**Product**
An indoor inspection robot: it drives itself on wheels, carries a touch screen, and raises and lowers a camera in front of equipment cabinets.

**Who needs it and why**
Operators of data halls and switch rooms want regular rounds without sending staff. Today readings are missed at night.

**Goals and targets**
- 150 robots a year
- Plan size at most 600 x 600 mm, height at most 1,450 mm; turns round in an 800 mm aisle
- Mass at most 80 kg
- Lens travels from 350 mm or lower to 950 mm or higher, looking sideways at the cabinet, with 1 kg spare for another sensor
- 8 hours at 150 W average
- At least 0.8 m/s; from full speed, stops within 600 mm of detecting an obstacle
- Climbs a 1:12 ramp and holds there without power; crosses 5 mm floor lips

**People and safety**
- Bears a 200 N lean on the camera unit and 100 N on the screen; the camera never drops, powered or not
- Presses a hand under the camera with at most 100 N
- Emergency stop works whatever the software does

**Environment**
- Indoors, up to 35 °C
- Plastic covers in flame class UL 94 V-0

**Must fit**
- Our existing dock: two level contacts 13 mm apart, centred 126 mm above the floor, 29.4 V, 10 A
- Battery changed with the robot standing on its wheels

**Cost**
- Build cost at most €12,000
- Tooling for the whole product at most €40,000

**Maker**
A small robot builder with its own assembly, wiring and test benches. Regional suppliers offer moulding, casting, machining, sheet work, composites, forming, extrusion, printing, springs, circuit boards and all usual coatings.

## Design

**What the aisle and the ramp ask**

I plan on 71 kg, or 697 N. A 1:12 ramp then pulls with 697 x 0.083 = 58 N, and I allow 20 N for rolling. The camera unit hangs on something tall, people lean on it, and the whole robot must spin in 800 mm. These three things settle the layout.

**Turning about the middle**

Two driven wheels give a turn on the spot without steering gear. A driven pair at the front, with casters behind, is simplest. At this length, with the axles 190 mm ahead of the centre, the rear corners would sweep a circle of about 1,050 mm. I put the axles 25 mm ahead of the centre, with a caster near each corner. The rear corners of the bumper then sweep 767 mm.

The length comes from a push on the screen. A level 100 N at its top edge makes 100 N x 1.13 m = 113 N m. A robot 541 mm long would tip over: with the rear casters turned inward, they stand 0.15 m behind the middle, and the weight holds only about 105 N m. At 596 mm they stand 0.1775 m behind it, which gives 697 N x 0.1775 m = 124 N m while the robot is level; the check below counts its tilt. Front and rear grow alike, so both bumpers stay the same piece.

Six wheels on a rigid chassis would leave the driven ones hanging over any dip. So each hub motor sits on a milled aluminium arm, trailing from a 12 mm pin. A spring of 3 mm wire is pressed from 122 to 90 mm and gives 112 N over each axle. With the wheel's own weight that is about 145 N on the floor, or 42% of the robot on both wheels. The wheel rises 9 mm before its rubber buffer. The pivot is low and ahead of the wheel, so forward braking pulls the chassis down onto its casters.

**What the wheels must push**

- Ramp: 78 N x 0.075 m / 2 = 2.9 N m a wheel, against 5 N m rated.
- Lip: two front casters of 90 mm, carrying about 200 N, need 200 x 0.515 = 103 N to climb 5 mm. With rolling that is 123 N, against 133 N rated.
- Holding: a 4 N m spring-applied brake in each hub gives 107 N against 58 N.

Each brake has a release lever behind its wheel, so a dead robot can be pushed away.

**Raising the camera**

A telescoping mast is shorter at rest, but it needs a second guide and a second moving cable. The height limit allows a fixed column, so I use one: an 80 x 40 mm aluminium beam 1,069 mm long, with one 20 mm profile rail. The finished robot is 1,278 mm high.

A screw of 10 mm lead would turn at 1,800 rpm for 300 mm/s. A toothed belt on a 20-tooth pulley needs 180 rpm. The belt is 25 mm wide and runs just inside the column's 28 mm slot, where it also screens most of the opening.

The motor gives 0.64 N m. Through a 5:1 gearbox at 95% and a pitch radius of 15.9 mm, that is 190 N. The moving mass, with the spare kilogram, is estimated at 4.5 kg, or 44 N. The brake decides more: 1.3 N m x 5 / 0.0159 m = 408 N, against 244 N with a person leaning on the box.

The camera box sits at the rear, opposite the screen, and stays inside the bumper's outline. A milled blade passes through the slot and carries it. A lean at the box's far corner gives the 10 x 40 mm blade 11 MPa in bending and 19 MPa in torsion; its 6061-T6 yields at about 240 MPa, or 140 MPa in shear. The two guide blocks, 82 mm apart, then see about 0.4 kN each from the overhang and as much sideways; they are rated 17.8 kN.

**A tower that leans on the column**

Two 4.76 mm steel plates, held 70 mm apart by six posts, form the chassis and keep weight low. Drivers, relay and lift motor stand between them. The tower above is four sawn aluminium profiles with bent shelves, which saves mass where it would tip the robot.

A 100 N push on the screen acts 0.79 m above the tower's foot. Alone, the 3 mm pedestal would take that whole moment. I tie the tower's top to the lift beam instead. The tie then sees about 100 N, and the beam, taken as a cantilever of 865 mm, bends by about 1 mm. Slots in the tie take up errors between two frames built separately.

**Covers for 150 a year**

Injection moulding would give finished edges, but a steel tool for one 890 mm tall half of the tower would break the tooling limit. The tower skin, bezel, pedestal cover and column head are vacuum formed in V-0 ABS and routed. The tower's front is S-shaped, so its skin is split down the middle and each half leaves its mould sideways.

The base gets knocked, so its shell is 1.21 mm steel, rolled and welded. It comes in a front and a rear half, each held by four screws, so either slides off with the tower in place. Brackets, shelves and column covers are laser-cut and bent. Small odd shapes, such as the rear panel and sensor pockets, are printed in V-0 PA12 without tools. The camera box and beam are extrusions, cut to length. The swing arms, the blade and the belt idler's fork are milled.

**Stopping without software**

The stop button, bumpers and laser scanner go to a safety relay. It cuts torque in both motor drivers and closes all three brakes. At 1 m/s the reaction takes 0.12 s, or 120 mm, and braking takes 71 / (2 x 107) = 0.33 m, so 0.45 m in all. With a floor friction of 0.4 I expect about 0.5 m.

A foam switch covers the camera box's underside. Over the last 120 mm down, the lift moves at 20 mm/s with its force limited to 90 N.

**Power, heat and moving leads**

The battery holds 25.2 V x 50 Ah = 1,260 Wh. Two sprung copper strips meet the dock and can give way by 8 mm. The tower's electronics make about 70 W; if the two fans pass half their free flow, the air warms by about 3 K.

Two leads follow the camera in a drag chain of 38 mm radius. The thicker, 4.5 mm, is bent to 8.4 diameters, and both are chain cables rated for 7.5.

Motors, drivers, computer, sensors, casters, rail and battery are bought. The power and control boards are our own.

**Building and servicing**

Wheels, casters and posts go on the lower plate. The lift is built and belted on a bench, then stood on that plate. The upper plate, column covers and pedestal follow, then the tower frame, its bonded skin and the bezel. The camera box comes next, and the base shell after it. Boards and battery go in last, from below.

To change the battery, four level screws let its tray down to the floor. Pack and tray are 76 mm high and slide out under a skirt edge at 80 mm.

**Check against the brief**

Two changes asked for below, the larger pack and the carriage's catch, aren't in the model that follows, and both must be made before its release.

As drawn, size is met at 531 x 596 x 1,278 mm, within 600 x 600 x 1,450 mm, and turning at 767 mm, which leaves 16 mm on either side in the aisle. Mass is estimated at 71 kg, or about 74 kg with the larger pack and the catch, and is to be weighed. Lens height is met: 304 to 1,080 mm between the limit switches, looking sideways, where 350 to 950 mm is asked. The spare kilogram is met: the lift uses 44 N of its 190 N, and another sensor is screwed to four M4 rivet nuts in the box's top, 60 x 40 mm apart, because the 2.5 mm wall is thin for threads of its own.

Running time is missed: 1,260 Wh last 8.4 hours at most, and a reserve or ageing of 5% uses up the margin. The pack must grow to 60 Ah: 80% of its 1,512 Wh last 8.1 hours, but it gets about 60 mm longer and 1.5 kg heavier. The tray only just fits between the power and control boards, so both must move outward with their windows and leads, and that is still to be laid out. Speed is met at 1.0 m/s against 0.8 m/s. Stopping in about 0.5 m on the level is to be tested. Down a 1:12 ramp it is missed at full speed: only 107 - 58 = 49 N slow the robot, so 1 m/s takes 0.12 + 0.72 = 0.84 m. The inertial unit feels a slope only once the robot is on it, so every ramp must be marked on the robot's map. The controller slows to 0.6 m/s before the ramp and holds that on the way down, below the 0.8 m/s asked for; at 74 kg that takes 0.36 m, or about 0.45 m at a friction of 0.4. Will that speed do for the buyer on ramps? Ramp climbing and holding are met by calculation. The 5 mm lip has little margin at rated torque and asks for a tyre grip of 123 / 290 = 0.42. At 74 kg the front casters carry about 220 N, which takes 220 x 0.515 + 20 = 133 N, all of the rated pull, and a grip of 0.46. The hubs' peak of 12 N m gives 320 N for the short climb, so grip decides, and it is to be tested.

For the lean on the camera, blade, guides and brake have ample margin; the whole load path is to be tested, as is the screen. Pushed level with 100 N at the screen's top edge, the robot narrowly fails by calculation. The wheel springs first tilt it until the arms meet their buffers, by 9.8 / 202 = 0.0485. With the centre of gravity an estimated 0.35 m up, that moves it 17 mm back and leaves 697 N x 0.161 m = 112 N m against 113 N m. If it lies 10 mm ahead of the middle, 119 N m are left, so its place is to be found by weighing. If it lies further back than that, the rear casters must move 15 mm to the rear, as near the plate's edge as the front ones. That must be done before the lip is tested, because the front casters then carry a little more. That the camera never drops is missed in part: the brake holds it without power, but nothing catches it if the belt breaks. The carriage needs an overspeed catch above its guide blocks that grips the rail whatever fails in the drive, proved by a drop test; it may take up to 1,080 - 950 = 130 mm off the top of the travel. What trips it and how hard it must grip are still to be worked out. The 100 N limit on a hand is to be tested. The emergency stop is hard-wired, and its response is to be tested. So is cooling at 35 °C, once the drivers' heat in the base, which has no fan, is worked out.

Flame class isn't shown yet for the large ABS covers: they are called up in V-0, but the sheet must be listed so at their thinnest wall. That is 2 mm at the column head and under the side trims, and less where forming stretches it. The polycarbonate front insert, the ABS side trims and the printed PA12 pieces are called up in V-0 grades too, and must be ordered in ones that are V-0 at their wall thickness: 1.8 mm, 1.5 mm and, at the rear panel's thinnest, 1.2 mm. For the printed pieces the class stays open until the printer shows a grade listed at 1.2 mm. The dock contacts' position is met, with level strips 13 mm apart, centred at 126 mm, and charging is to be tested. The battery change is met as drawn, with 4 mm to spare under the skirt; the larger pack must keep that height.

Cost is not costed: quotes for parts, forming moulds and extrusion dies must be added up against €12,000 a robot and €40,000 of tooling before release. The assembly hours for 150 a year, about three a week, aren't worked out either. Formed covers, sheet metal, sawn profiles and printed pieces serve both limits.

Weak spots remain. By estimate, a level push of about 55 N high up starts to lift casters, because the sprung wheels carry part of the weight; a firm push on the screen may rock the robot. The buffers can stop the arms' droop only about 1 mm sooner, because at a ramp's foot the wheels need almost 9 of its 9.8 mm, so the rocking is to be tested with users before release. The camera sees the top of a 2 m cabinet only at an angle, if at all; the buyer has yet to say how high the readings sit. Only the bumper guards the rear, so reversing is held to 0.08 m/s.

design.py (build123d, millimetres) builds the pieces and their assembly, and ends with product, the parts list, where each made piece names the folder of its shop programs. Its other words: bodies: what moves as one, the first standing still; joins: how the copies of a body hold; joints: a tree, each at 0 in the pose drawn; holds_by: the pair that keeps a setting, or hand, or load; stops: copies that meet at the end of a range; couples: gears, screws, belts and cables; rolls: how it runs on the floor; springs: their two ends; cables: drawn only; order: each copy with the way it comes from, and how far; show: about six seconds of the product at work; along: threaded on before the wire is fixed; slings: cloth or cord fast to two bodies; yearly: how many are made in a year; spec: the ratings, loads, sizes and flows of such a product; drives: what moves each axis; tools: tool points with their payload. Part 1 of 5:

FILE: design.py
"""Indoor inspection robot: a wheeled base, a tower with a touch screen, and a camera lift on its back."""

import math
from collections import namedtuple
from functools import cache

from build123d import *


# The screen faces -y; the robot's own left is +x.
UP, DOWN, LEFT, RIGHT, FRONT, REAR = (0, 0, 1), (0, 0, -1), (1, 0, 0), (-1, 0, 0), (0, -1, 0), (0, 1, 0)
SIDES = (1, -1)
ON, UNDER = (Align.CENTER, Align.CENTER, Align.MIN), (Align.CENTER, Align.CENTER, Align.MAX)

# Stock sheet, and clearance holes by thread
T12, T15, T19, T23, T30, T34, T48, T64 = 1.21, 1.52, 1.9, 2.28, 3.04, 3.42, 4.76, 6.35
CLEAR = {3: 3.4, 4: 4.5, 5: 5.5, 6: 6.6, 8: 9}
PITCH = {3: 0.5, 4: 0.7, 5: 0.8, 6: 1, 8: 1.25}
CLINCH = {3: (4.2, 6.3, 1.5), 4: (5.4, 7.9, 2), 6: (8.7, 11, 4)}  # shank, body, height
BOND, SEAM = 0.1, 0.1  # a glue line, and the gap at a formed edge

# Base shell
BASE_W, BASE_L, BASE_R = 500, 565, 70
SKIRT_Z, DECK_Z = 80, 205
SHELL_SEAM = 0.4  # between the bumpers; the halves of the shell slide off to front and rear
SKIRT_X, SKIRT_Y = BASE_W / 2 - T12, BASE_L / 2 - T12  # inner faces
SKIRT_SCREW_Z, SKIRT_SCREW_X, SKIRT_SCREW_Y = 106, 112, 24
BAND_Z, BAND_H, BAND_T, BAND_END = 120, 10, 3, 110
CARRIER_H, BUMPER_H, BUMPER_T, BUMPER_GAP = 33, 18, 14, 24
SONAR_Z, SONAR_X, SONAR_Y, SONAR_PITCH, SONAR_D = 179, 135, -146, 23, 18
DROP_X, DROP_Z, DROP_W, DROP_H = 170, 162, 12, 48
DROP_TILT, DROP_ROOF, POCKET_WALL = 18, 24, 2  # each sensor looks down from its pocket's roof, at the floor 620 ahead of the casters
WELL_X, WELL_Z, WELL_DEEP = 68, 157, 10  # switch well on the left of the rear face, button well on the right
SWITCH_WELL, BUTTON_WELL = (52, 42), 44
STRIP_L, STRIP_H, STRIP_T, STRIP_Z, STRIP_PITCH, STRIP_HOLES, STRIP_THREAD = 52, 8, 10, 126, 13, 30, 6
STRIP_OUT, STRIP_TRAVEL = 3, 8  # each strip gives way until it is flush with its boss, so the safety edge keeps its travel
STRIP_SPRING_D, STRIP_WIRE, STRIP_COILS, STRIP_SPRING_FREE, STRIP_SPRING_L = 7.8, 0.6, 4.5, 17.5, 13.5  # two to a strip: 5 N out, 16 N in
BEACON_Z, BEACON = 192, (30, 14)
PANEL_T, SPACER_D, SPACER_L, LUG_T = 3, 6, 15, 0.8
LIDAR_Y, LIDAR_D, LIDAR_H = -194, 70, 45
LIDAR_PLATE, LIDAR_CIRCLE, LIDAR_ANGLES = 110, 100, (-90, -22, 22, 90)

# Chassis
LOWER_Z, LOWER_W, LOWER_L, LOWER_R = 118, 472, 537, 56
LOWER_TOP = LOWER_Z + T48
PROFILE, PROFILE_CORE, BASE_POST_L = 30, 6.8, 70
UPPER_Z = LOWER_TOP + BASE_POST_L
UPPER_TOP, UPPER_W, UPPER_FRONT, UPPER_REAR = UPPER_Z + T48, 430, -227, 186
BASE_POSTS = [(s * x, y) for s in SIDES for x, y in ((105, -208), (197, -122), (105, 168))]
HARNESS_Y, HARNESS, PAD_WAY = -106, (90, 44), (-70, 38)  # the ways up from the base to the tower and to the column
BRACKET, BRACKET_HOLE, BRACKET_HOLE_AT = (24, 36, 22), 9, 26  # width, foot, leg; the skirt's brackets float by 2 each way until they are locked
TRAY_W, TRAY_L, TRAY_H, TRAY_Y, TRAY_Z = 146, 304, 64, -4, 28
BATTERY, BATTERY_BAY = (140, 298, 74), (56, 44, 40)  # on the floor, tray and pack pass under the skirt; the plugs lie in a bay at the front
BATTERY_PLUGS, BATTERY_PLUG_Z, BATTERY_LEAD_Y = {"power": (-10, 18), "signal": (14, 14)}, 78, -147  # x and width
HANGER, HANGER_HOLES, HANGER_X, TRAY_SCREW_Z = (16, 40, 66), (19, 33), 83, 62
PAD, PAD_YS = (60, 30, 20), (-68, 105)

# Casters and drive wheels
CASTER_X, CASTER_YS, CASTER_D, CASTER_W, CASTER_TRAIL = 172, (-217.5, 202.5), 90, 32, 25
CASTER_PLATE, CASTER_HOLES, CASTER_T = (67, 77), (51.5, 61.5), 2.5
WHEEL_X, WHEEL_Y, WHEEL_D, WHEEL_W, RIM_D = 175, -25, 150, 45, 130

# The swing arms trail from a low pivot, so braking draws the chassis down onto its casters
ARM_X, ARM_W, PIVOT_Y, PIVOT_Z, PIVOT_D, BUSH_D = 117, 30, -110, 45, 12, 14
AXLE_D, AXLE_FLAT, CAP, CAP_HOLES = 16, 6.5, (30, 44, 12), (16, 28)
AXLE_AT = (WHEEL_Y - PIVOT_Y, WHEEL_D / 2 - PIVOT_Z)  # in the arm
ARM_TOP, ARM_TAIL, ARM_NOSE, NOSE_TOP, ARM_BOSS, ARM_SWING = 52, AXLE_AT[0] + 24, 38, 54, 13, 6.5
SEAT_T, SEAT_FLOOR = 3, 6
SPRING_D, SPRING_WIRE, SPRING_COILS, SPRING_FREE = 30, 3, 12, 122  # 112 N over each axle: the drive wheels carry 40 % of the robot
SPRING_Z = PIVOT_Z + ARM_TOP + SEAT_T
SPRING_L = UPPER_Z - SEAT_T - SPRING_Z
BUFFER, BUFFER_ARMS = 15, (42, -30)  # bump and droop
YOKE_W, YOKE_L, YOKE_Y, YOKE_R = ARM_W + 2.4 + 2 * T34, 50, 5, 6.5
YOKE_HOLES = [(x, YOKE_Y + y) for x in (-8, 5) for y in (-17, 0, 17)]  # the washers lie on the flat, clear of the bend
WAVE_T, WIDE_T = 0.5, 0.8  # a wave washer, pressed flat, and a wide washer M3
LEVER_TURN, LEVER_THROW = 85, 20  # each brake's release lever points to the rear, and is pressed down
WHEEL_LEAD_X, GROMMET_HOLE = 81, 16
TYRE_ROOM, TYRE_ROOM_Y = (WHEEL_W + 12, WHEEL_D + 4), WHEEL_Y - 4  # tyre and brake swing forward as they rise, and clear the lower plate with the buffer squeezed
BRAKE_ROOM, BRAKE_ROOM_X, BRAKE_ROOM_Y = (30, 30), ARM_X + 27, WHEEL_Y - 30

# Pedestal
COVER_X, COVER_SLOPE, COVER_FRONT, COVER_REAR, COVER_WALL = 247, 40, -157, 110, 2.5
COVER_SCREW_Y, COVER_SCREW_UP = 9, 39  # up the slope
DECK_PLAY = 0.5  # the deck slides under pedestal cover and column
DECK_HOLD_X, DECK_HOLD_YS = 228, (20, 90)  # tooling holes under the pedestal cover, by which each half of the deck is screwed down on the mill
FLOOR_Z = 257
COVER_H = FLOOR_Z - 0.5 - DECK_Z
PEDESTAL_X, PEDESTAL_FOOT, PEDESTAL_LEGS = 178, 30, ((-148, -8), (26, 62))

# Tower skin: (height, y of the front's middle); the sides are flat and lean in
SKIN_ROWS = [(240, -254), (340, -253), (440, -249), (540, -241), (640, -229), (740, -220), (840, -219), (940, -229), (1040, -235), (1140, -237), (1240, -237)]
SKIN_Z, SKIN_X, SKIN_LEAN, SKIN_WALL = 260, 190, 0.8, 3
SKIN_CORNER, SKIN_FLAT, SKIN_REAR, SKIN_REAR_R = 60, -194, 102, 58
SKIN_BOND = 0.15  # between the halves
SKIN_CROWN = 1.5  # draft on front and rear
HATCH_Y, HATCH_Z, HATCH_W, HATCH_H, HATCH_R = -73, 529, 210, 366, 12
HATCH_SCREW_Y, HATCH_SCREW_Z = 85, 175
VENT_D, VENT_PITCH, VENT_COLUMNS, VENT_ROWS, VENT_Z = 4, 7, 17, 32, 24
LEDGE, LEDGE_OPENING = (232, 386), (186, 288)
TONGUE_X, TONGUE_W, TONGUE_L, TONGUE_KNEE, TONGUE_SLOPE = 68, 20, 46, 21, 25  # two tongues hook each hatch's foot behind its ledge
TONGUE_TIP, TONGUE_GRIP, TONGUE_PLAY = 4 - HATCH_H / 2, 9, 0.2  # the powder coat fills the play
STRAP_W, STRAP_T, STRAP_ZS = 30, 4, (266, 460)  # behind the seam, where the front insert doesn't bridge it
TRIM_PATH, TRIM_RADII = [(40, 1078), (-111, 1078), (-188, 933), (-188, 739), (40, 739)], (40, 40, 22)
TRIM_W, TRIM_T, GROOVE_W, GROOVE_DEEP = 9, 1.5, 9.525, 1
SPEAKER_AT, AIR_AT, MIC_AT = (-58, 794), (-58, 886), (-54, 982)
RECESS_AT, RECESS, RECESS_DEEP = (-75, 890), ((190, 76), 6), 0.8
INSERT_Z, INSERT_W, INSERT_H, INSERT_T = 668, 130, 448, 1.8
EYE_Z, EYE_D, DEPTH_Z, DEPTH_CAMERA = 812, 60, 699, (99, 20, 23)
CARRIER_Y = -200  # the front cameras' seat
SOCKET_Z, SOCKET_TURN, SOCKET_D = 276, 8, 12

# Bezel and screen
TOP_Z, SCREEN_LEAN, SCREEN_Y, SCREEN_Z, SCREEN_W, SCREEN_H = 1168, 28, -221, 970, 298, 176
BEZEL_W, BEZEL_R, BEZEL_RIM, BEZEL_EDGE, BEZEL_WALL, BEZEL_SEAM = 362, 50, 19, 12, 3, 0.5
BEZEL_CHIN, BEZEL_REAR, BEZEL_CORNER = 52, 104, 54
BEZEL_DRAFT = 1.1
BEZEL_HALF = (90 - SCREEN_LEAN) / 2
BEND_Z = TOP_Z - BEZEL_R
SLOPE_L = (BEND_Z + BEZEL_R * math.sin(math.radians(SCREEN_LEAN)) - SCREEN_Z) / math.cos(math.radians(SCREEN_LEAN))
BEND_Y = SCREEN_Y + SLOPE_L * math.sin(math.radians(SCREEN_LEAN)) + BEZEL_R * math.cos(math.radians(SCREEN_LEAN))
SCREEN_DEEP, VESA, BLOCK, BLOCK_SCREW = 41, 75, (16, 30), 28
BLOCK_TOP_Y, BLOCK_UP = 5, 36
SCREEN_PLATE_H, SCREEN_FLANGE, SCREEN_PLUGS = 132, 20, ((58, 22), (72, 22))
FACE_CAMERA_TURN, FACE_CAMERA_D = 16, 12
STOP_X, RESET_X, BUTTON_Y, BUTTON_PLATE = 128, 80, -25, 68
STOP_SUNK, STOP_DISH = 15, (46, 56)  # at floor and rim: fingers reach round the latched head

# Tower frame
FLOOR_TOP, TOWER_POST_L = FLOOR_Z + T48, 696
FRONT_POST, REAR_POST = (112, -130), (135, 35)
TOWER_POSTS = [(s * x, y) for s in SIDES for x, y in (FRONT_POST, REAR_POST)]
SHELF_ZS, SHELF_SCREW, SHELF_FLANGE = (385, 696), 17, 28
SHELF_FRONT, SHELF_REAR = FRONT_POST[1] + PROFILE / 2, REAR_POST[1] - PROFILE / 2
FAN, FAN_HOLES, FAN_Y, FAN_Z = 80, 71.5, -64, 598
ROOF_Z = FLOOR_TOP + TOWER_POST_L
TIE, TIE_T, TIE_HOLE_AT, TIE_SLOT, TIE_WASHER_T = 42, T34, 25, (8, 13), 3  # the slots take up 3.5 each way in height and depth

# Column
COLUMN_W, COLUMN_REAR, COLUMN_Z, COLUMN_TOP = 208, 116, DECK_Z + DECK_PLAY, 1160
HEAD_TOP, HEAD_R, HEAD_SHOULDER, HEAD_EDGE, HEAD_WALL, HEAD_DRAFT = 1276, 140, 42, 8, 2, 3
SLOT_W, SLOT_TOP, SLOT_EYE = 28, 1180, 37
EDGE_SCREW_Y, EDGE_SCREW_ZS, HEAD_SCREW_Z, CROWN_SCREW_Y = 107.5, (295, 490, 685, 880, 985), 1176, 40
AERIAL_X, AERIAL_Z, AERIAL_HOLE = 65, 1190, 10.2

# Lift
BEAM_W, BEAM_D, BEAM_L, BEAM_X, BEAM_Y = 80, 40, 1069, 16, 43
BEAM_FRONT, BEAM_REAR, BEAM_TOP = BEAM_Y - BEAM_D / 2, BEAM_Y + BEAM_D / 2, LOWER_TOP + BEAM_L
BEAM_RIGHT, BEAM_LEFT = BEAM_X - BEAM_W / 2, BEAM_X + BEAM_W / 2
BEAM_PORTS = [(BEAM_X - 33, BEAM_Y - 2), (BEAM_X + 33, BEAM_Y - 2), (BEAM_X, BEAM_Y - 12), (BEAM_X, BEAM_Y + 12)]
COLUMN_FRONT, HEAD_FRONT = BEAM_FRONT - T19, BEAM_FRONT - HEAD_WALL - 0.6
RAIL_X, RAIL_Z, RAIL_L, RAIL_PITCH, RAIL_HOLES = 46, 208, 980, 60, 17  # profile rail 20
RAIL_H, GUIDE_H, GUIDE_L, GUIDE_STEEL, GUIDE_HOLES = 17.5, 30, 77.5, 50.5, (32, 36)
TRAVEL, RAISED, OVERRUN = 800, 115, 12  # the flag reaches the middle of each limit switch this far before the buffer
LOWEST = UPPER_TOP + BUFFER
CARRIAGE_Y, CARRIAGE_Z, CARRIAGE_H = BEAM_REAR + GUIDE_H, LOWEST + RAISED, BEAM_TOP - BUFFER - TRAVEL - LOWEST
GUIDE_ZS = (41, 123)
BELT_PITCH, BELT_TEETH, BELT_W, BELT_BACK, BELT_LAND, BELT_TIP, PULLEY_TEETH = 5, 395, 25, 1.17, 0.57, 2.51, 20  # HTD 5M
PULLEY_R = PULLEY_TEETH * BELT_PITCH / (2 * math.pi)
PULLEY_Y, MOTOR_Z = CARRIAGE_Y + T64 + BELT_LAND - PULLEY_R, LOWEST - 11 * BELT_PITCH
IDLER_Z = MOTOR_Z + (BELT_TEETH - PULLEY_TEETH) * BELT_PITCH / 2
FLANGE, PILOT_D, FLANGE_CIRCLE, SHAFT_D, GEARBOX_L, SERVO_L = 60, 50, 70, 14, 78, 122  # servo flange 60
FORK_W, FORK_GAP, FORK_BELOW, FORK_ABOVE, FORK_THROAT, IDLER_PIN_D, WASHER_T = 40, 32, 14, 82, 24, 8, 2  # the throat's round corners clear the idler's flanges
FORK_SCREW_ZS, FORK_SLOT, DOWEL_X, DOWEL_D, DOWEL_L, DOWEL_OUT = (34, 70), (10, 14), -11, 6, 12, 4  # the fork slides on two dowels, 4.5 each way
BLADE_Z, BLADE_H, BLADE_W, BLADE_FOOT, BLADE_T, BLADE_L = 40, 40, 50, 9.7, 10, 62  # its middle above the carriage's foot
CLAMP_H = 12 * BELT_PITCH  # the blade's foot holds six teeth of each end of the belt
CLAMP_Y = CLAMP_H / 2 - BLADE_Z
LIMIT, LIMIT_SEAT, LIMIT_EYE, LIMIT_GAP = (32, 22, 16), 10, 7, 2  # the switches look to the left, away from the rail
FLAG_Z, FLAG_H, FLAG_SCREW_XS, FLAG_SLOT = sum(GUIDE_ZS) / 2, 30, (44, 58), (8, CLEAR[4])  # the slots set the gap
CHAIN_X, CHAIN_Y, CHAIN_TURN = -36, 97, 50  # the moving run; the bow stands aslant in the column
CHAIN_R, CHAIN_SECTION, CHAIN_FIXED_Z, CHAIN_MOVING_Z, CHAIN_RUN = 38, (15, 18), 690, 83, 480
CHAIN_EAR, EAR_HOLES, CHAIN_ARM_X, CHAIN_ARM_W, ANCHOR_Y = (14, 24), 11, -65, 18, 62
LEAD_Z = 66  # the box's leads pass over the carriage here
LEAD_Z = 66

# Camera box
BOX_L, BOX_D, BOX_H, BOX_R, BOX_WALL, BOX_Y = 206, 112, 152, 8, 2.5, 186
BOX_UP = BOX_H / 2 + 3  # its middle above the carriage's foot
BOX_PAD, BOX_PAD_LEAD_AT = (212, BOX_D, 10), (-30, 26)  # a soft switching bumper covers the box's whole underside
LENS_Y, LENS_D, THERMAL_Y, THERMAL_D, LAMP_Z, LAMP = 17, 56, -30, 22, 56, (84, 18)
ZOOM_SLOT = (9, 4.8)  # the zoom camera floats on the bulkhead until its lens is centred in the lens end
BOX_PORTS = [(u * (BOX_D / 2 - 5.5), v * (BOX_H / 2 - 5.5) + (v == 0)) for u in SIDES for v in (-1, 0, 1)]
PORT_MOUTH = 70  # degrees

# Boards and cased units: where they stand, size, screw holes, sockets in the top and in the front
Unit = namedtuple("Unit", "at size holes top front", defaults=({}, ()))
STANDOFF_D, STANDOFF_H, BOARD_T, PLUG_DEEP, PLUG_Z = 4.2, 14, 1.6, 5, 14
BOARD_Z = LOWER_Z - T19 + STANDOFF_H
WHEEL_DRIVER = Unit((-22, -58, LOWER_TOP), (97, 134, 31), (70, 110), {"left": (28, 0), "right": (-24, 0), "supply": (-20, -54), "bus": (0, 54), "bus out": (28, -40), "stop": (28, 26)})
LIFT_DRIVER = Unit((97, 70, LOWER_TOP), (76, 102, 34), (0, 88),
                   {"supply": (2, -34), "bus out": (-22, -36), "bus": (2, 0), "low": (-22, -12), "high": (-22, 12), "motor": (-22, 36), "encoder": (2, 34), "stop": (24, -34)})
SAFETY_RELAY = Unit((50, -66, LOWER_TOP), (34, 100, 36), (0, 64),
                    {"field": (-8, -24), "coil": (-8, -8), "reset": (-8, 8), "wheels": (-8, 24), "rear edge": (-8, 40),
                     "feedback": (8, -40), "stop": (8, -24), "front edge": (8, -8), "pad": (8, 8), "supply": (8, 24), "lift": (8, 40)})
CONTACTOR = Unit((-116, -168, LOWER_TOP), (44, 38, 44), (30, 0), {"in": (11, 9), "out": (11, -9), "coil": (-11, 9), "feedback": (-11, -9)})
POWER_BOARD = Unit((0, -198, BOARD_Z), (160, 72, BOARD_T), (150, 62),
                   {"battery": (-58, 25), "contactor": (-66, 12), "drives": (-66, -6), "wheels": (-14, -2), "lift": (-14, -22), "inlet": (-43, 28), "dock": (44, 27),
                    "sense": (62, 22), "switch": (12, 4.5), "computer": (40, 6), "base": (52, 6), "tower": (68, -12)})
CONTROL_BOARD = Unit((26, 189, BOARD_Z), (110, 72, BOARD_T), (100, 62),
                     {"supply": (36, -24), "bus": (18, -22), "computer": (4, -22), "relay": (-15, -22), "right": (-36, -22), "wake": (49, 14),
                      "button": (-36, 22), "dock": (-18, 22), "left": (18, 22), "band": (36, 22), "sense": (-48, -9), "pilot": (-48, 8)})
BOARDS = (POWER_BOARD, CONTROL_BOARD)
COMPUTER = Unit((0, -48, SHELF_ZS[0]), (180, 116, 56), (150, 90), front=("router", "depth", "supply", "bus", "power", "face", "hub", "screen", "service"))
ROUTER = Unit((-52, -48, SHELF_ZS[1]), (96, 100, 30), (70, 70), {"left": (20, -14), "right": (-20, -14)}, ("box", "computer", "supply", "eye", "lidar"))
SENSOR_HUB = Unit((58, -48, SHELF_ZS[1]), (90, 100, 26), (70, 70),
                  {"left fan": (24, -24), "right fan": (-24, -24), "left speaker": (24, 0), "right speaker": (-24, 0), "air": (0, 24), "microphone": (0, -2)},
                  ("supply", "computer", "screen", "router"))
INTERFACE = Unit((15, -44, 0), (56, 32, 22), (40, 0), {"line": (-18, -7), "zoom": (0, -7), "lamps": (18, -7), "thermal": (-12, 8)})  # on the bulkhead


def tan(degrees):
    return math.tan(math.radians(degrees))


def facing(way, *points):
    """Places whose z points that way."""
    return [Location(Plane(p, z_dir=way)) for p in points]


def grid(middle, pitch):
    """The corners of a rectangle; two points if one pitch is 0."""
    return sorted({(middle[0] + i * pitch[0] / 2, middle[1] + j * pitch[1] / 2) for i in SIDES for j in SIDES})


def board_holes(unit):
    """At the corners, and on a long board in the middle too."""
    return grid((0, 0), unit.holes) + grid((0, 0), (0, unit.holes[1])) * (unit.holes[0] > 120)


def lid_holes(unit):
    return grid((0, 0), (unit.size[0] + 18, unit.size[1] - 12))


def on(frame, spots, z=0, over=False):
    return [frame * Pos(x, y, z) * Rot(180 * over, 0, 0) for x, y in spots]


def sunk(places, depth, over=False):
    return [p * Pos(0, 0, -depth) * Rot(180 * over, 0, 0) for p in places]


def side_x(z):
    return SKIN_X - (z - SKIN_Z) * tan(SKIN_LEAN)


def side(s, y, z, depth=0):
    """A place on the tower's left (1) or right (-1) side: x along it, y up, z outward."""
    return Location(Plane((s * side_x(z), y, z), (0, s, 0), (s, 0, tan(SKIN_LEAN)))) * Pos(0, 0, -depth)


def across(s, x, y, z):
    """A place whose z points to the left (1) or right (-1), with y up."""
    return Location(Plane((x, y, z), (0, s, 0), (s, 0, 0)))


def ahead(x, y, z):
    return Location(Plane((x, y, z), LEFT, FRONT))


def behind(x, y, z):
    return Location(Plane((x, y, z), RIGHT, REAR))


# Where the pieces stand
LOWER_AT, UPPER_AT, FLOOR_AT, ROOF_AT = (Pos(0, 0, z) for z in (LOWER_Z, UPPER_Z, FLOOR_Z, ROOF_Z))
SKIRT_AT, DECK_AT, COVER_AT, PEDESTAL_AT = (Pos(0, 0, z) for z in (SKIRT_Z, DECK_Z - T12, DECK_Z, UPPER_TOP))
TRAY_AT = Pos(0, TRAY_Y, TRAY_Z)
BATTERY_AT = TRAY_AT * Pos(0, 0, T19)
HANGERS = [Pos(0, TRAY_Y) * Rot(0, 0, turn) * Pos(s * HANGER_X, T19 - TRAY_L / 2, LOWER_Z) for turn in (0, 180) for s in SIDES]
BRACKETS = [Rot(0, 0, end + turn) * Pos(s * x, -y, LOWER_Z) for end in (0, 180) for turn, x, y in ((0, SKIRT_SCREW_X, SKIRT_Y), (90, SKIRT_SCREW_Y, SKIRT_X)) for s in SIDES]
LIDS = [Pos(*unit.at[:2], LOWER_Z - T19) for unit in BOARDS]
CASTERS = [Pos(s * CASTER_X, y, LOWER_Z) for s in SIDES for y in CASTER_YS]
WHEELS = [Location(Plane((s * WHEEL_X, WHEEL_Y, WHEEL_D / 2), DOWN, (s, 0, 0))) for s in SIDES]
LEVERS = [w * Rot(0, 0, s * LEVER_TURN) for w, s in zip(WHEELS, SIDES)]
BRAKES = [at * Rot(0, 0, -s * LEVER_THROW / 2) for at, s in zip(LEVERS, SIDES)]
ARMS = [Pos(s * ARM_X, PIVOT_Y, PIVOT_Z) for s in SIDES]
AXLE_CAPS = [a * Pos(0, AXLE_AT[0], AXLE_AT[1] - AXLE_FLAT - CAP[2]) for a in ARMS]
YOKES = [Pos(s * ARM_X, PIVOT_Y, LOWER_Z) for s in SIDES]
YOKE_CHEEKS = [y * across(1, -YOKE_W / 2, 0, 0) for y in YOKES]
PIVOT_PINS = [across(s, s * (ARM_X + YOKE_W / 2), PIVOT_Y, PIVOT_Z) for s in SIDES]
BUSHES = [across(k, s * ARM_X + k * ARM_W / 2, PIVOT_Y, PIVOT_Z) for s in SIDES for k in SIDES]
LOW_SEATS = facing(UP, *[(s * ARM_X, WHEEL_Y, SPRING_Z - SEAT_T) for s in SIDES])
TOP_SEATS = facing(DOWN, *[(s * ARM_X, WHEEL_Y, UPPER_Z) for s in SIDES])
ARM_BUFFERS = facing(DOWN, *[(s * ARM_X, PIVOT_Y + y, LOWER_Z) for s in SIDES for y in BUFFER_ARMS])
LIFT_BUFFERS = facing(UP, (-40, CARRIAGE_Y + 3, UPPER_TOP)) + facing(DOWN, (RAIL_X, CARRIAGE_Y + 3, BEAM_TOP))
SONARS = [ahead(s * SONAR_X, -SKIRT_Y, SONAR_Z) for s in SIDES] + [across(s, s * SKIRT_X, SONAR_Y, SONAR_Z) for s in SIDES]
SONAR_EYES = [p for at in SONARS for p in on(at, grid((0, 0), (SONAR_PITCH, 0)), T12)]
DROP_POCKETS = [ahead(s * DROP_X, -SKIRT_Y, DROP_Z) for s in SIDES]
DROP_SEAT = Pos(0, DROP_H / 2) * Rot(DROP_TILT, 0, 0) * Pos(0, -DROP_ROOF / 2, -POCKET_WALL)  # in the pocket
DROP_SENSORS = [p * DROP_SEAT for p in DROP_POCKETS]
PANEL_AT = behind(0, SKIRT_Y, WELL_Z)
STRIPS = on(PANEL_AT, grid((0, STRIP_Z - WELL_Z), (0, STRIP_PITCH)), STRIP_OUT)
STRIP_SPOTS = grid((0, 0), (STRIP_HOLES, 0))
SPACERS = [p for at in STRIPS for p in on(at, STRIP_SPOTS, 0, True)]  # they slide in the panel, and their washers stop them
STRIP_WASHERS = sunk(SPACERS, -SPACER_L)
LUGS = [p * Pos(0, 0, WIDE_T) * Rot(0, 0, 180) for p in STRIP_WASHERS[::2]]
ROCKER_AT, INLET_AT = on(PANEL_AT, [(12 - WELL_X, 0), (-11 - WELL_X, 0)], -WELL_DEEP)
POWER_BUTTON_AT = PANEL_AT * Pos(WELL_X, 0, -5)
BEACON_AT = PANEL_AT * Pos(0, BEACON_Z - WELL_Z, -PANEL_T)
BUMPERS = [SKIRT_AT, SKIRT_AT * Rot(0, 0, 180)]
REAR_BANDS = [Pos(0, 0, BAND_Z), Pos(0, 0, BAND_Z + BAND_H) * Rot(0, 180, 0)]
LIDAR_PLATE_AT, LIDAR_AT = Pos(0, LIDAR_Y, DECK_Z), Pos(0, LIDAR_Y, DECK_Z + T23)
BEAM_AT, BEAM_CAP_AT = Pos(BEAM_X, BEAM_Y, LOWER_TOP), Pos(BEAM_X, BEAM_Y, BEAM_TOP)
RAIL_AT = behind(RAIL_X, BEAM_REAR, RAIL_Z + RAIL_L / 2)
GUIDES = [behind(RAIL_X, BEAM_REAR, CARRIAGE_Z + z) for z in GUIDE_ZS]
CARRIAGE_AT = ahead(0, CARRIAGE_Y + T64, CARRIAGE_Z)
MOTOR_AT = across(1, BEAM_RIGHT - T64, PULLEY_Y, MOTOR_Z)
PULLEY_AT, IDLER_AT = across(1, 0, PULLEY_Y, MOTOR_Z), across(1, 0, PULLEY_Y, IDLER_Z)
FORK_AT = Pos(0, BEAM_REAR, IDLER_Z)
DOWELS = [behind(DOWEL_X, BEAM_REAR, IDLER_Z + z) for z in FORK_SCREW_ZS]
BLADE_AT = behind(0, CARRIAGE_Y + T64, CARRIAGE_Z + BLADE_Z)
LIMITS = [across(1, BEAM_LEFT, BEAM_Y - 1, LOWEST + FLAG_Z + z) for z in (OVERRUN - FLAG_H / 2, TRAVEL - OVERRUN + FLAG_H / 2)]
FLAG_AT = Pos(BEAM_LEFT + LIMIT[2] + LIMIT_GAP, CARRIAGE_Y + T64, CARRIAGE_Z + FLAG_Z)
CHAIN_AT = Pos(CHAIN_X, CHAIN_Y, CHAIN_FIXED_Z) * Rot(0, 0, CHAIN_TURN) * ahead(-CHAIN_R, CHAIN_SECTION[1] / 2, 0)
CHAIN_FOOT = CARRIAGE_Z + CHAIN_MOVING_Z - CHAIN_FIXED_Z
CHAIN_ENDS = on(CHAIN_AT, [(-CHAIN_R, 12), (CHAIN_R, CHAIN_FOOT + 12)])
ANCHOR_AT, CHAIN_BRACKET_AT = Pos(BEAM_RIGHT, BEAM_Y, CHAIN_ENDS[0].position.Z), Pos(CHAIN_ARM_X, CARRIAGE_Y, CHAIN_ENDS[1].position.Z)
COLUMN_AT, HEAD_AT, FACE_AT = Pos(0, COLUMN_FRONT, COLUMN_Z), Pos(0, COLUMN_REAR, COLUMN_TOP), Pos(0, COLUMN_REAR, COLUMN_Z)
STAY_AT = Pos(0, CROWN_SCREW_Y, BEAM_TOP + T64)
AERIALS = [ahead(s * AERIAL_X, HEAD_FRONT, AERIAL_Z) for s in SIDES]
BOX_AT = across(1, 0, BOX_Y, CARRIAGE_Z + BOX_UP)
VENT_END_AT, LENS_END_AT = BOX_AT * Pos(0, 0, BOX_L / 2), BOX_AT * Pos(0, 0, -BOX_L / 2 - T30)
BULKHEAD_AT = BOX_AT * Pos(0, 0, BLADE_T / 2)
ZOOM_AT = BULKHEAD_AT * Pos(LENS_Y, 0) * Rot(180, 0, 0)
INTERFACE_AT = BULKHEAD_AT * Pos(INTERFACE.at) * Rot(180, 0, 0)
BOX_PAD_AT = Pos(0, BOX_Y, CARRIAGE_Z + BOX_UP - BOX_H / 2) * Rot(180, 0, 0)
THERMAL_AT = LENS_END_AT * Pos(THERMAL_Y, 0, T30) * Rot(180, 0, 0)
LAMPS = on(LENS_END_AT, grid((0, 0), (0, 2 * LAMP_Z)), T30, True)
SHELVES = [Pos(0, 0, z) for z in SHELF_ZS]
FANS = [side(s, FAN_Y, FAN_Z, SKIN_WALL + T30 + T19) for s in SIDES]
TIE_AT = Pos(BEAM_X, COLUMN_FRONT, ROOF_Z + T48) * Rot(0, 0, 180)
LEDGES = [side(s, HATCH_Y, HATCH_Z, SKIN_WALL + T30) for s in SIDES]
HATCHES = [side(s, HATCH_Y, HATCH_Z, SKIN_WALL) for s in SIDES]
TONGUES = [p for h in HATCHES for p in on(h, grid((0, TONGUE_TIP), (2 * TONGUE_X, 0)))]
TRIMS = [side(1, 0, SKIN_Z, GROOVE_DEEP), side(-1, 0, SKIN_Z, GROOVE_DEEP - TRIM_T) * Rot(0, 180, 0)]
SPEAKERS = [side(s, *SPEAKER_AT, SKIN_WALL + BOND) for s in SIDES]
CAMERA_CARRIER_AT = ahead(0, CARRIER_Y, DEPTH_Z)
EYE_AT = ahead(0, CARRIER_Y, EYE_Z)
SOCKET_AT = Pos(side_x(SOCKET_Z) - SKIN_REAR_R, SKIN_REAR - SKIN_REAR_R, SOCKET_Z) * Rot(0, 0, -SOCKET_TURN) * behind(0, SKIN_REAR_R + 0.2, 0)
BEZEL_AT = Pos(0, BEND_Y, BEND_Z) * Rot(BEZEL_HALF, 0, 0)
SLOPE = Pos(0, SCREEN_Y, SCREEN_Z) * Rot(90 - SCREEN_LEAN, 0, 0)  # at the screen's lower edge: y up the slope, z outward
SCREEN_AT = SLOPE * Pos(0, SCREEN_H / 2)
FACE_CAMERA_AT = Pos(0, BEND_Y, BEND_Z) * Rot(90 - SCREEN_LEAN - FACE_CAMERA_TURN, 0, 0) * Pos(0, 0, BEZEL_R)
BUTTON_WELL_AT = Pos(STOP_X, BUTTON_Y, TOP_Z)
STOP_AT, RESET_AT = BUTTON_WELL_AT * Pos(0, 0, 3 - STOP_SUNK), Pos(RESET_X, BUTTON_Y, TOP_Z + 3)
BLOCK_XS = (side_x(TOP_Z - BEZEL_RIM) - SKIN_WALL - BOND / 2, side_x(SCREEN_Z + BLOCK_UP) - SKIN_WALL - BOND / 2)
BLOCKS = [frame * Pos(s * x, y) * Rot(0, 0, 90 - 90 * s) for s in SIDES for frame, x, y in ((Pos(0, 0, TOP_Z), BLOCK_XS[0], BLOCK_TOP_Y), (SLOPE, BLOCK_XS[1], BLOCK_UP))]
BLOCK_INSERTS = [b * Pos(0, 0, -BLOCK_SCREW) * Rot(0, 90, 0) for b in BLOCKS]
BLOCKS += [SLOPE * Pos(s * BLOCK_XS[0], SCREEN_H - BLOCK_UP) * Rot(0, 0, 90 - 90 * s) for s in SIDES]  # these carry the screen's top
PLATE_BLOCKS = (2, 4, 5, 6)
PLATE_INSERTS = [BLOCKS[k - 1] * Pos(-BLOCK[0] / 2, 0, -SCREEN_DEEP) * Rot(180, 0, 0) for k in PLATE_BLOCKS]
SCREEN_PLATE_AT = SCREEN_AT * Pos(0, 0, -SCREEN_DEEP - T19)

# Screws: each place is the middle of the face that bears, with z out of the work
CASTER_SCREWS = [p for c in CASTERS for p in on(c, grid((0, 0), CASTER_HOLES), -CASTER_T, True)]
YOKE_SCREWS = [p for y in YOKES for p in on(y, YOKE_HOLES, -T34 - WAVE_T, True)]
AXLE_SCREWS = [p for c in AXLE_CAPS for p in on(c, grid((0, 0), CAP_HOLES), 0, True)]
LOW_SEAT_SCREWS, TOP_SEAT_SCREWS = sunk(LOW_SEATS, -SEAT_FLOOR), sunk(TOP_SEATS, -SEAT_FLOOR)
POST_FOOT_SCREWS, POST_HEAD_SCREWS = on(LOWER_AT, BASE_POSTS, 0, True), on(UPPER_AT, BASE_POSTS, T48)
HANGER_SCREWS = [p for h in HANGERS for p in on(h, [(0, y) for y in HANGER_HOLES], -T34 - WAVE_T, True)]
TRAY_SCREWS = [h * ahead(0, -T19, TRAY_SCREW_Z - LOWER_Z) for h in HANGERS]
UNIT_SCREWS = [p for unit in (WHEEL_DRIVER, LIFT_DRIVER, SAFETY_RELAY, CONTACTOR) for p in on(Pos(unit.at), grid((0, 0), unit.holes), -T48, True)]
STANDOFFS = [p for lid, unit in zip(LIDS, BOARDS) for p in on(lid, board_holes(unit))]
LID_SCREWS = [p for lid, unit in zip(LIDS, BOARDS) for p in on(lid, lid_holes(unit), 0, True)]
BOARD_SCREWS = sunk(STANDOFFS, -STANDOFF_H - BOARD_T)
LIDAR_HOLES = grid((0, 0), (40, 40))
LIDAR_SCREWS = on(LIDAR_AT, LIDAR_HOLES, -T23, True)
LIDAR_PLATE_SCREWS = [LIDAR_AT * Rot(0, 0, turn) * Pos(0, -LIDAR_CIRCLE / 2) for turn in LIDAR_ANGLES]
BRACKET_SCREWS = [p for b in BRACKETS for p in on(b, [(0, BRACKET_HOLE_AT)], -T34 - WASHER_T, True)]
SKIRT_SCREWS = [b * ahead(0, -T12 - T15, SKIRT_SCREW_Z - LOWER_Z) for b in BRACKETS]
PANEL_STUDS = on(PANEL_AT, [(s * x, y) for s in SIDES for x, y in ((101, 28), (34, -16))], T12, True)
STRIP_SCREWS, LUG_SCREWS = sunk(STRIP_WASHERS[1::2], -WIDE_T), sunk(LUGS, -LUG_T - WAVE_T)
PEDESTAL_SCREWS = on(PEDESTAL_AT, [(s * (PEDESTAL_X + 18), y) for s in SIDES for y in (-95, -30, 44)], T30)
COVER_SCREWS = [Pos(s * COVER_X, COVER_SCREW_Y, DECK_Z) * Rot(0, s * COVER_SLOPE, 0) * Pos(-s * COVER_SCREW_UP, 0, 3 * SEAM) for s in SIDES]
FLOOR_SCREWS = on(FLOOR_AT, [(s * 160, y) for s in SIDES for y in (-134, 48)], T48)
TOWER_FOOT_SCREWS, TOWER_HEAD_SCREWS = on(FLOOR_AT, TOWER_POSTS, 0, True), on(ROOF_AT, TOWER_POSTS, T48)
SHELF_SCREWS = [p for z in SHELF_ZS for s in SIDES for p in (behind(s * FRONT_POST[0], SHELF_FRONT + T19, z - SHELF_SCREW), ahead(s * REAR_POST[0], SHELF_REAR - T19, z + SHELF_SCREW))]
SLOT_NUTS = [p * Rot(0, 0, 90) for p in sunk(SHELF_SCREWS, T19 + 2.1)]
SHELF_UNIT_SCREWS = [p for unit in (COMPUTER, ROUTER, SENSOR_HUB) for p in on(Pos(unit.at), grid((0, 0), unit.holes), -T19, True)]
FAN_SCREWS = [p for f in FANS for p in on(f, grid((0, 0), (FAN_HOLES, FAN_HOLES)), T19)]
LEDGE_SCREWS = [side(s, HATCH_Y + k * 27, z - SHELF_SCREW, SKIN_WALL) for s in SIDES for z in SHELF_ZS for k in SIDES]
HATCH_SCREWS = [p for h in HATCHES for p in on(h, grid((0, HATCH_SCREW_Z), (2 * HATCH_SCREW_Y, 0)), T23)]
BEZEL_SCREWS = [across(s, s * (side_x(p.position.Z) + 0.05), p.position.Y, p.position.Z) for s, p in zip((1, 1, -1, -1), BLOCK_INSERTS)]
VESA_HOLES = grid((0, 0), (VESA, VESA))
SCREEN_SCREWS = on(SCREEN_PLATE_AT, VESA_HOLES, 0, True) + sunk(PLATE_INSERTS, -T19)
EYE_HOLES, DEPTH_HOLES = grid((0, 0), (36, 0)), grid((0, 0), (45, 0))
CARRIER_SCREWS = on(EYE_AT, EYE_HOLES, -3, True) + on(CAMERA_CARRIER_AT, DEPTH_HOLES, -3, True)
BEAM_FOOT_SCREWS, BEAM_CAP_SCREWS = on(LOWER_AT, BEAM_PORTS, 0, True), on(Pos(0, 0, BEAM_TOP), BEAM_PORTS, T64)
RAIL_SPOTS = [(0, (k - (RAIL_HOLES - 1) / 2) * RAIL_PITCH) for k in range(RAIL_HOLES)]
RAIL_SCREWS = on(RAIL_AT, RAIL_SPOTS, RAIL_H - 8.5)
GUIDE_SCREWS = [p for g in GUIDES for p in on(g, grid((0, 0), GUIDE_HOLES), GUIDE_H + T64)]
FLANGE_HOLES = grid((0, 0), (FLANGE_CIRCLE / math.sqrt(2),) * 2)
GEARBOX_SCREWS = on(MOTOR_AT, FLANGE_HOLES, T64)
MOTOR_PLATE_SCREWS = facing(RIGHT, *[(BEAM_RIGHT - T64, y, z) for y, z in grid((BEAM_Y - 2, MOTOR_Z + 4), (16, 36))])
FORK_SCREWS = [behind(0, BEAM_REAR + FORK_W + WASHER_T, IDLER_Z + z) for z in FORK_SCREW_ZS]
JACK_SCREWS = on(Pos(0, BEAM_REAR + FORK_W / 2, BEAM_TOP), grid((0, 0), (27, 0)), T64)
BLADE_SCREWS = on(BLADE_AT, grid((0, CLAMP_Y), (37, 36)), BLADE_FOOT)
LIMIT_HOLES = grid((-10, 0), (0, 11))
LIMIT_SCREWS = [p for at in LIMITS for p in on(at, LIMIT_HOLES, LIMIT_SEAT)]
FLAG_SCREWS = [behind(x, CARRIAGE_Y + T64 + T15 + WAVE_T, CARRIAGE_Z + FLAG_Z) for x in FLAG_SCREW_XS]
ANCHOR_SCREWS = [ANCHOR_AT * across(-1, -T19, -11, s * EAR_HOLES / 2) for s in SIDES]
CHAIN_SCREWS = sunk(CHAIN_ENDS, T19, True)
CHAIN_BRACKET_SCREWS = [CHAIN_BRACKET_AT * ahead(0, -T19, s * EAR_HOLES / 2) for s in SIDES]
COLUMN_SCREWS = [ahead(BEAM_X + k * 18, COLUMN_FRONT, z) for z in (300, 620) for k in SIDES]
TIE_SCREWS = [ahead(BEAM_X + k * 18, COLUMN_FRONT - TIE_T - TIE_WASHER_T, ROOF_Z + T48 + TIE_HOLE_AT) for k in SIDES]
TIE_FOOT_SCREWS = on(TIE_AT, grid((0, TIE_HOLE_AT), (56, 0)), TIE_T + TIE_WASHER_T)
EDGE_SCREWS = [across(s, s * COLUMN_W / 2, EDGE_SCREW_Y, z) for s in SIDES for z in EDGE_SCREW_ZS]
HEAD_SCREWS = [Pos(s * COLUMN_W / 2, COLUMN_REAR, HEAD_SCREW_Z) * Rot(0, 0, -s * HEAD_DRAFT) * across(s, s * SEAM / 2, EDGE_SCREW_Y - COLUMN_REAR, 0) for s in SIDES]
CROWN_SCREW = Pos(0, COLUMN_REAR, HEAD_TOP) * Rot(HEAD_DRAFT, 0, 0) * Pos(0, CROWN_SCREW_Y - COLUMN_REAR, SEAM / 2)
STAY_SCREWS = on(STAY_AT, [(0, 34), (0, 50)], T19)
END_SCREWS = on(VENT_END_AT, BOX_PORTS, T30) + on(LENS_END_AT, BOX_PORTS, 0, True)
ZOOM_HOLES, THERMAL_HOLES = grid((0, 0), (36, 36)), grid((0, 0), (0, 34))
ZOOM_SCREWS, THERMAL_SCREWS = on(ZOOM_AT, ZOOM_HOLES, -T48 - WIDE_T, True), on(THERMAL_AT, THERMAL_HOLES, T30)
INTERFACE_SCREWS = on(INTERFACE_AT, grid((0, 0), INTERFACE.holes), -T48, True)
BOX_SCREWS = [across(1, BLADE_T / 2 + T48, CARRIAGE_Y + T64 + BLADE_L - 7, CARRIAGE_Z + BLADE_Z + k * 11) for k in SIDES]
BULKHEAD_SCREWS = [ahead(x, BOX_Y - BOX_D / 2, CARRIAGE_Z + BOX_UP + z) for x, z in grid((37, -8), (22, 70))]
MOUNT_NUTS = on(Pos(0, BOX_Y, CARRIAGE_Z + BOX_UP + BOX_H / 2), grid((0, 0), (60, 40)))  # for another sensor on the camera box

# Self-clinching nuts, on the far side of sheet that is too thin for a thread
CASTER_NUTS, PEDESTAL_NUTS = sunk(CASTER_SCREWS, CASTER_T + T48, True), sunk(FLOOR_SCREWS, T48 + T30, True)
COVER_NUTS, SHELF_NUTS = sunk(COVER_SCREWS, 3 * SEAM + COVER_WALL + T30, True), sunk(LEDGE_SCREWS, T30 + T19, True)
TIE_NUTS, HATCH_NUTS = sunk(TIE_FOOT_SCREWS, TIE_WASHER_T + TIE_T + T48, True), sunk(HATCH_SCREWS, T23 + T30, True)
FACE_NUTS = sunk(EDGE_SCREWS, 2 * T19, True) + sunk(HEAD_SCREWS, SEAM / 2 + HEAD_WALL + T19, True)
STAY_NUTS, DECK_NUTS = sunk([CROWN_SCREW], 2.5 * SEAM + HEAD_WALL + T19, True), sunk(LIDAR_PLATE_SCREWS, T23 + T12, True)


# Features that many pieces share
def block(xs, ys, zs, mode=Mode.ADD):
    with Locations((min(xs), min(ys), min(zs))):
        Box(abs(xs[1] - xs[0]), abs(ys[1] - ys[0]), abs(zs[1] - zs[0]), align=Align.MIN, mode=mode)


def disc(d, z0, z1, spots=((0, 0),), mode=Mode.ADD):
    with Locations(*[(x, y, z0) for x, y in spots]):
        Cylinder(d / 2, z1 - z0, align=ON, mode=mode)


def pad(size, r, z0, z1, spots=((0, 0),), mode=Mode.ADD, plane=Plane.XY):
    with BuildSketch() as outline:
        with Locations(*spots):
            RectangleRounded(*size, r)
    extrude(plane.offset(z0) * outline.sketch, amount=z1 - z0, mode=mode)


def drill(places, d, depth, frame=Pos(), sink=0):
    """Holes under these places, in a piece that stands at frame; sink is the diameter of a 90 degree countersink."""
    places = [frame.inverse() * p for p in places]
    with Locations(*sunk(places, -0.5)):
        Cylinder(d / 2, depth + 0.5, align=UNDER, mode=Mode.SUBTRACT)
    if sink:
        with Locations(*places):
            Cone(0, sink / 2, sink / 2, align=UNDER, mode=Mode.SUBTRACT)


def slots(places, size, depth, frame):
    """Round-ended slots under these places, in a piece that stands at frame."""
    with BuildSketch() as outline:
        SlotOverall(max(size), min(size), rotation=90 * (size[1] > size[0]))
    for p in sunk(places, depth):
        extrude(frame.inverse() * p * outline.sketch, amount=depth + 0.5, mode=Mode.SUBTRACT)


def revolved(*points):
    """A turned body from (radius, z) points."""
    with BuildSketch() as outline:
        Polygon(*points, align=None)
    revolve(Plane.XZ * outline.sketch, Axis.Z)


def bent(points, t, r):
    """The section of a bent sheet: the points run along one face with the metal on their left; r is the inside radius."""
    near = [Vector(p) for p in points]
    ways = [(b - a).normalized() for a, b in zip(near, near[1:])]
    lefts = [Vector(-w.Y, w.X) for w in ways]
    far = [p + (m + n) * (t / (1 + m.dot(n))) for p, m, n in zip(near, [lefts[0], *lefts], [*lefts, lefts[-1]])]
    with BuildSketch() as section:
        Polygon(*near, *far[::-1], align=None)
        for k in range(1, len(near) - 1):
            inward = ways[k - 1].cross(ways[k]).Z > 0
            fillet(section.vertices().sort_by_distance(near[k])[0], r + t * inward)
            fillet(section.vertices().sort_by_distance(far[k])[0], r + t * (not inward))
    return section.sketch


def fold(origin, u, points, t, r, width, v=UP):
    """A bent strip whose section lies along u and v, as wide to either side of origin."""
    extrude(Plane(origin, u, Vector(u).cross(Vector(v))) * bent(points, t, r), amount=width / 2, both=True)

def honeycomb(pitch, n):
    """Holes in staggered rows, n to each side of the middle of an upright hexagon."""
    return [(i * pitch * math.sqrt(3) / 2, (j + i / 2) * pitch) for i in range(-n, n + 1) for j in range(-n, n + 1) if abs(i + j) <= n]


def rosette(pitch, n):
    """A hole, and n circles of holes round it."""
    return [(0, 0)] + [(k * pitch * math.sin(a), k * pitch * math.cos(a)) for k in range(1, n + 1) for a in (math.tau * i / (6 * k) for i in range(6 * k))]


# ---------------------------------------------------------------- chassis
def make_lower_plate():
    with BuildPart() as plate:
        pad((LOWER_W, LOWER_L), LOWER_R, 0, T48)
        pad(TYRE_ROOM, 8, 0, T48, [(s * WHEEL_X, TYRE_ROOM_Y) for s in SIDES], Mode.SUBTRACT)
        pad((66, 62), 8, 0, T48, [(s * (ARM_X + 12), WHEEL_Y - 2) for s in SIDES], Mode.SUBTRACT)  # spring and brake
        pad(BRAKE_ROOM, 4, 0, T48, [(s * BRAKE_ROOM_X, BRAKE_ROOM_Y) for s in SIDES], Mode.SUBTRACT)
        disc(GROMMET_HOLE, 0, T48, [(s * WHEEL_LEAD_X, WHEEL_Y) for s in SIDES], Mode.SUBTRACT)
        pad((52, 34), 5, 0, T48, [(0, BATTERY_LEAD_Y - 6)], Mode.SUBTRACT)
        for unit, past in zip(BOARDS, (0, 50)):  # the boards come out downward; the rear window is open to the edge, for the charging strips
            pad((unit.size[0] + 6, unit.size[1] + 6 + abs(past)), 4, 0, T48, [(unit.at[0], unit.at[1] + past / 2)], Mode.SUBTRACT)
        for places, d in ((CASTER_SCREWS, CLINCH[6][0]), (YOKE_SCREWS + HANGER_SCREWS + LID_SCREWS + ARM_BUFFERS, 4), (BRACKET_SCREWS, 5), (POST_FOOT_SCREWS, CLEAR[8])):
            drill(places, d, 11, LOWER_AT)
        drill(BEAM_FOOT_SCREWS, CLEAR[6], T48, LOWER_AT, 13.44)  # flush, over the battery
        drill(UNIT_SCREWS, CLEAR[4], T48, LOWER_AT, 8.96)
    return plate.part


def hanging_angle(width, foot, leg):
    """Its foot lies under the lower plate, and its leg hangs down."""
    fold((0, 0, 0), REAR, [(foot, 0), (0, 0), (0, -leg)], T34, 3.5, width)


def make_skirt_bracket():
    with BuildPart() as bracket:
        hanging_angle(*BRACKET)
        drill(BRACKET_SCREWS[:1], BRACKET_HOLE, WASHER_T + T34, BRACKETS[0])
        drill(SKIRT_SCREWS[:1], 4, 8, BRACKETS[0])
    return bracket.part


def make_battery_hanger():
    with BuildPart() as hanger:
        hanging_angle(*HANGER)
        drill(HANGER_SCREWS[:2], CLEAR[4], WAVE_T + T34, HANGERS[0])
        drill(TRAY_SCREWS[:1], 4, 8, HANGERS[0])
    return hanger.part


def lid(unit):
    """It carries a board, and closes that board's window from below."""
    with BuildPart() as sheet:
        pad((unit.size[0] + 30, unit.size[1] + 4), 4, 0, T19)
        disc(STANDOFF_D, 0, T19, board_holes(unit), Mode.SUBTRACT)
        disc(CLEAR[4], 0, T19, lid_holes(unit), Mode.SUBTRACT)
    return sheet.part


def make_power_lid():
    return lid(POWER_BOARD)


def make_control_lid():
    return lid(CONTROL_BOARD)


def make_upper_plate():
    with BuildPart() as plate:
        pad((UPPER_W, UPPER_REAR - UPPER_FRONT), 30, 0, T48, [(0, (UPPER_REAR + UPPER_FRONT) / 2)])
        pad((104, 200), 5, 0, T48, [(BEAM_RIGHT + 48, BEAM_FRONT + 97)], Mode.SUBTRACT)  # the lift passes here
        pad((134, 134), 10, 0, T48, [(5, -63)], Mode.SUBTRACT)  # the harness, and the plugs of wheel driver and safety relay
        pad((52, 97), 5, 0, T48, [(LIFT_DRIVER.at[0] - 11, BEAM_FRONT + 45.5)], Mode.SUBTRACT)  # the lift driver's plugs
        pad((28, 2 * (LIDAR_Y + 14 - UPPER_FRONT)), 10, 0, T48, [(0, UPPER_FRONT)], Mode.SUBTRACT)  # the lidar's leads come out with the shell
        disc(GROMMET_HOLE, 0, T48, [PAD_WAY], Mode.SUBTRACT)
        for places, d in ((POST_HEAD_SCREWS, CLEAR[8]), (PEDESTAL_SCREWS + TOP_SEATS, 5), (LIFT_BUFFERS[:1], 4)):
            drill(places, d, 9, UPPER_AT)
    return plate.part


@cache
def post_section():
    """Profile 30 x 30 with four slots of 8."""
    half = [(4, 15), (4, 12.9), (8.25, 12.9), (8.25, 10.5), (4, 6.25)]
    with BuildSketch() as section:
        RectangleRounded(PROFILE, PROFILE, 2)
        with PolarLocations(0, 4):
            Polygon(*half[::-1], *[(-x, y) for x, y in half], align=None, mode=Mode.SUBTRACT)
        Circle(PROFILE_CORE / 2, mode=Mode.SUBTRACT)
    return section.sketch


POST_THREAD = 20


def post_ends(length):
    return facing(UP, (0, 0, length)) + facing(DOWN, (0, 0, 0))


def post(length):
    with BuildPart() as profile:
        extrude(post_section(), amount=length)
        drill(post_ends(length), 8, POST_THREAD)
    return profile.part


def make_base_post():
    return post(BASE_POST_L)


def make_battery_tray():
    with BuildPart() as tray:
        fold((0, 0, 0), LEFT, [(-TRAY_W / 2, TRAY_H), (-TRAY_W / 2, 0), (TRAY_W / 2, 0), (TRAY_W / 2, TRAY_H)], T19, 2, TRAY_L - 10)
        fold((0, 0, 0), REAR, [(-TRAY_L / 2, TRAY_H), (-TRAY_L / 2, 0), (TRAY_L / 2, 0), (TRAY_L / 2, TRAY_H)], T19, 2, TRAY_W - 12)
        for y in (T19 - TRAY_L / 2, TRAY_L / 2):  # ears, whose screws are reached under the skirt with the robot standing
            pad((2 * HANGER_X + 14, 28), 4, 0, T19, plane=Plane(ahead(0, y, TRAY_SCREW_Z - TRAY_Z)))
        pad((BATTERY_BAY[0], 2 * BATTERY_BAY[2]), 6, -3, 1, mode=Mode.SUBTRACT, plane=Plane(ahead(0, -TRAY_L / 2, T19 + BATTERY[2])))
        drill(TRAY_SCREWS, CLEAR[4], T19, TRAY_AT)
    return tray.part


def make_battery_pad():
    with BuildPart() as foam:
        pad(PAD[:2], 4, 0, PAD[2])
    return foam.part


ARM_SOLE = AXLE_AT[1] - AXLE_FLAT + 0.5  # the cap stops short of the arm, so that it grips the axle


ARM_BELLY = [(ARM_TAIL, ARM_SOLE), (AXLE_AT[0] - 28, ARM_SOLE), (8, -ARM_BOSS)]
ARM_CHIN = [(-ARM_BOSS, -ARM_BOSS), (-ARM_BOSS, 28), (-ARM_NOSE, NOSE_TOP - 5)]  # the front caster swivels under the nose, also at full bump


def arm_profile():
    y, z = AXLE_AT
    with BuildSketch() as profile:
        Polygon(*ARM_CHIN[::-1], *ARM_BELLY[::-1], (ARM_TAIL, ARM_TOP), (-12, ARM_TOP), (-20, NOSE_TOP), (-ARM_NOSE, NOSE_TOP), align=None)
        for corner in (*ARM_BELLY[1:], *ARM_CHIN[:2], (-12, ARM_TOP)):
            fillet(profile.vertices().sort_by_distance(corner)[0], 12)
        with Locations((y, z - 10)):
            SlotCenterToCenter(20, AXLE_D, rotation=90, mode=Mode.SUBTRACT)
    return profile.sketch


def make_swing_arm():
    with BuildPart() as arm:
        extrude(Plane.YZ * arm_profile(), amount=ARM_W / 2, both=True)
        disc(6, ARM_SOLE, ARM_TOP, grid((0, AXLE_AT[0]), CAP_HOLES), Mode.SUBTRACT)
        disc(5, AXLE_AT[1], ARM_TOP, [(0, AXLE_AT[0])], Mode.SUBTRACT)
        for s in SIDES:
            drill([across(s, s * ARM_W / 2, 0, 0)], BUSH_D, ARM_W, sink=BUSH_D + 1)
    return arm.part


def make_axle_cap():
    with BuildPart() as cap:
        Box(*CAP, align=ON)
        disc(CLEAR[6], 0, CAP[2], grid((0, 0), CAP_HOLES), Mode.SUBTRACT)
    return cap.part


def yoke_outline(top):
    """The cheeks taper, to clear the swivelling caster."""
    drop, front, rear = LOWER_Z - PIVOT_Z + ARM_BOSS, YOKE_Y - YOKE_L / 2, YOKE_Y + YOKE_L / 2
    with BuildSketch() as outline:
        Polygon((rear, top), (front, top), (front, -20), (-ARM_BOSS, -drop), (ARM_BOSS, -drop), (rear, -20), align=None)
        fillet(outline.vertices().group_by(Axis.Y)[0], 10)
        with Locations((0, PIVOT_Z - LOWER_Z)):
            Circle(PIVOT_D / 2, mode=Mode.SUBTRACT)
    return outline.sketch


def make_pivot_yoke():
    """Top and one cheek; the fork is too deep for the brake, so its other cheek is welded on."""
    with BuildPart() as yoke:
        fold((0, YOKE_Y, 0), LEFT, [(YOKE_W / 2, PIVOT_Z - LOWER_Z - ARM_BOSS), (YOKE_W / 2, 0), (-YOKE_W / 2, 0)], T34, YOKE_R, YOKE_L)
        extrude(Plane.YZ * yoke_outline(0), amount=YOKE_W, both=True, mode=Mode.INTERSECT)
        disc(CLEAR[4], -T34, 0, YOKE_HOLES, Mode.SUBTRACT)
    return yoke.part


def make_yoke_cheek():
    with BuildPart() as cheek:
        extrude(yoke_outline(-T34), amount=T34, dir=UP)
    return cheek.part


def pin_profile(d, grip, groove, slot, head, high):
    """A headed pin with 0.04 of play and a groove for its clip: (radius, z) from head to tip."""
    r, neck, end = d / 2 - 0.02, -grip - 0.1, -grip - slot - 3
    return [(0, high), (head / 2 - 0.5, high), (head / 2, high - 0.5), (head / 2, 0), (r, 0), (r, neck), (groove / 2, neck), (groove / 2, neck - slot), (r, neck - slot), (r, end + 0.6), (r - 0.6, end), (0, end)]


PIVOT_PIN, IDLER_PIN = (PIVOT_D, YOKE_W, 10, 1.3, 16, 3), (IDLER_PIN_D, FORK_W, 6, 0.75, 12, 1.5)  # grooves for DIN 6799
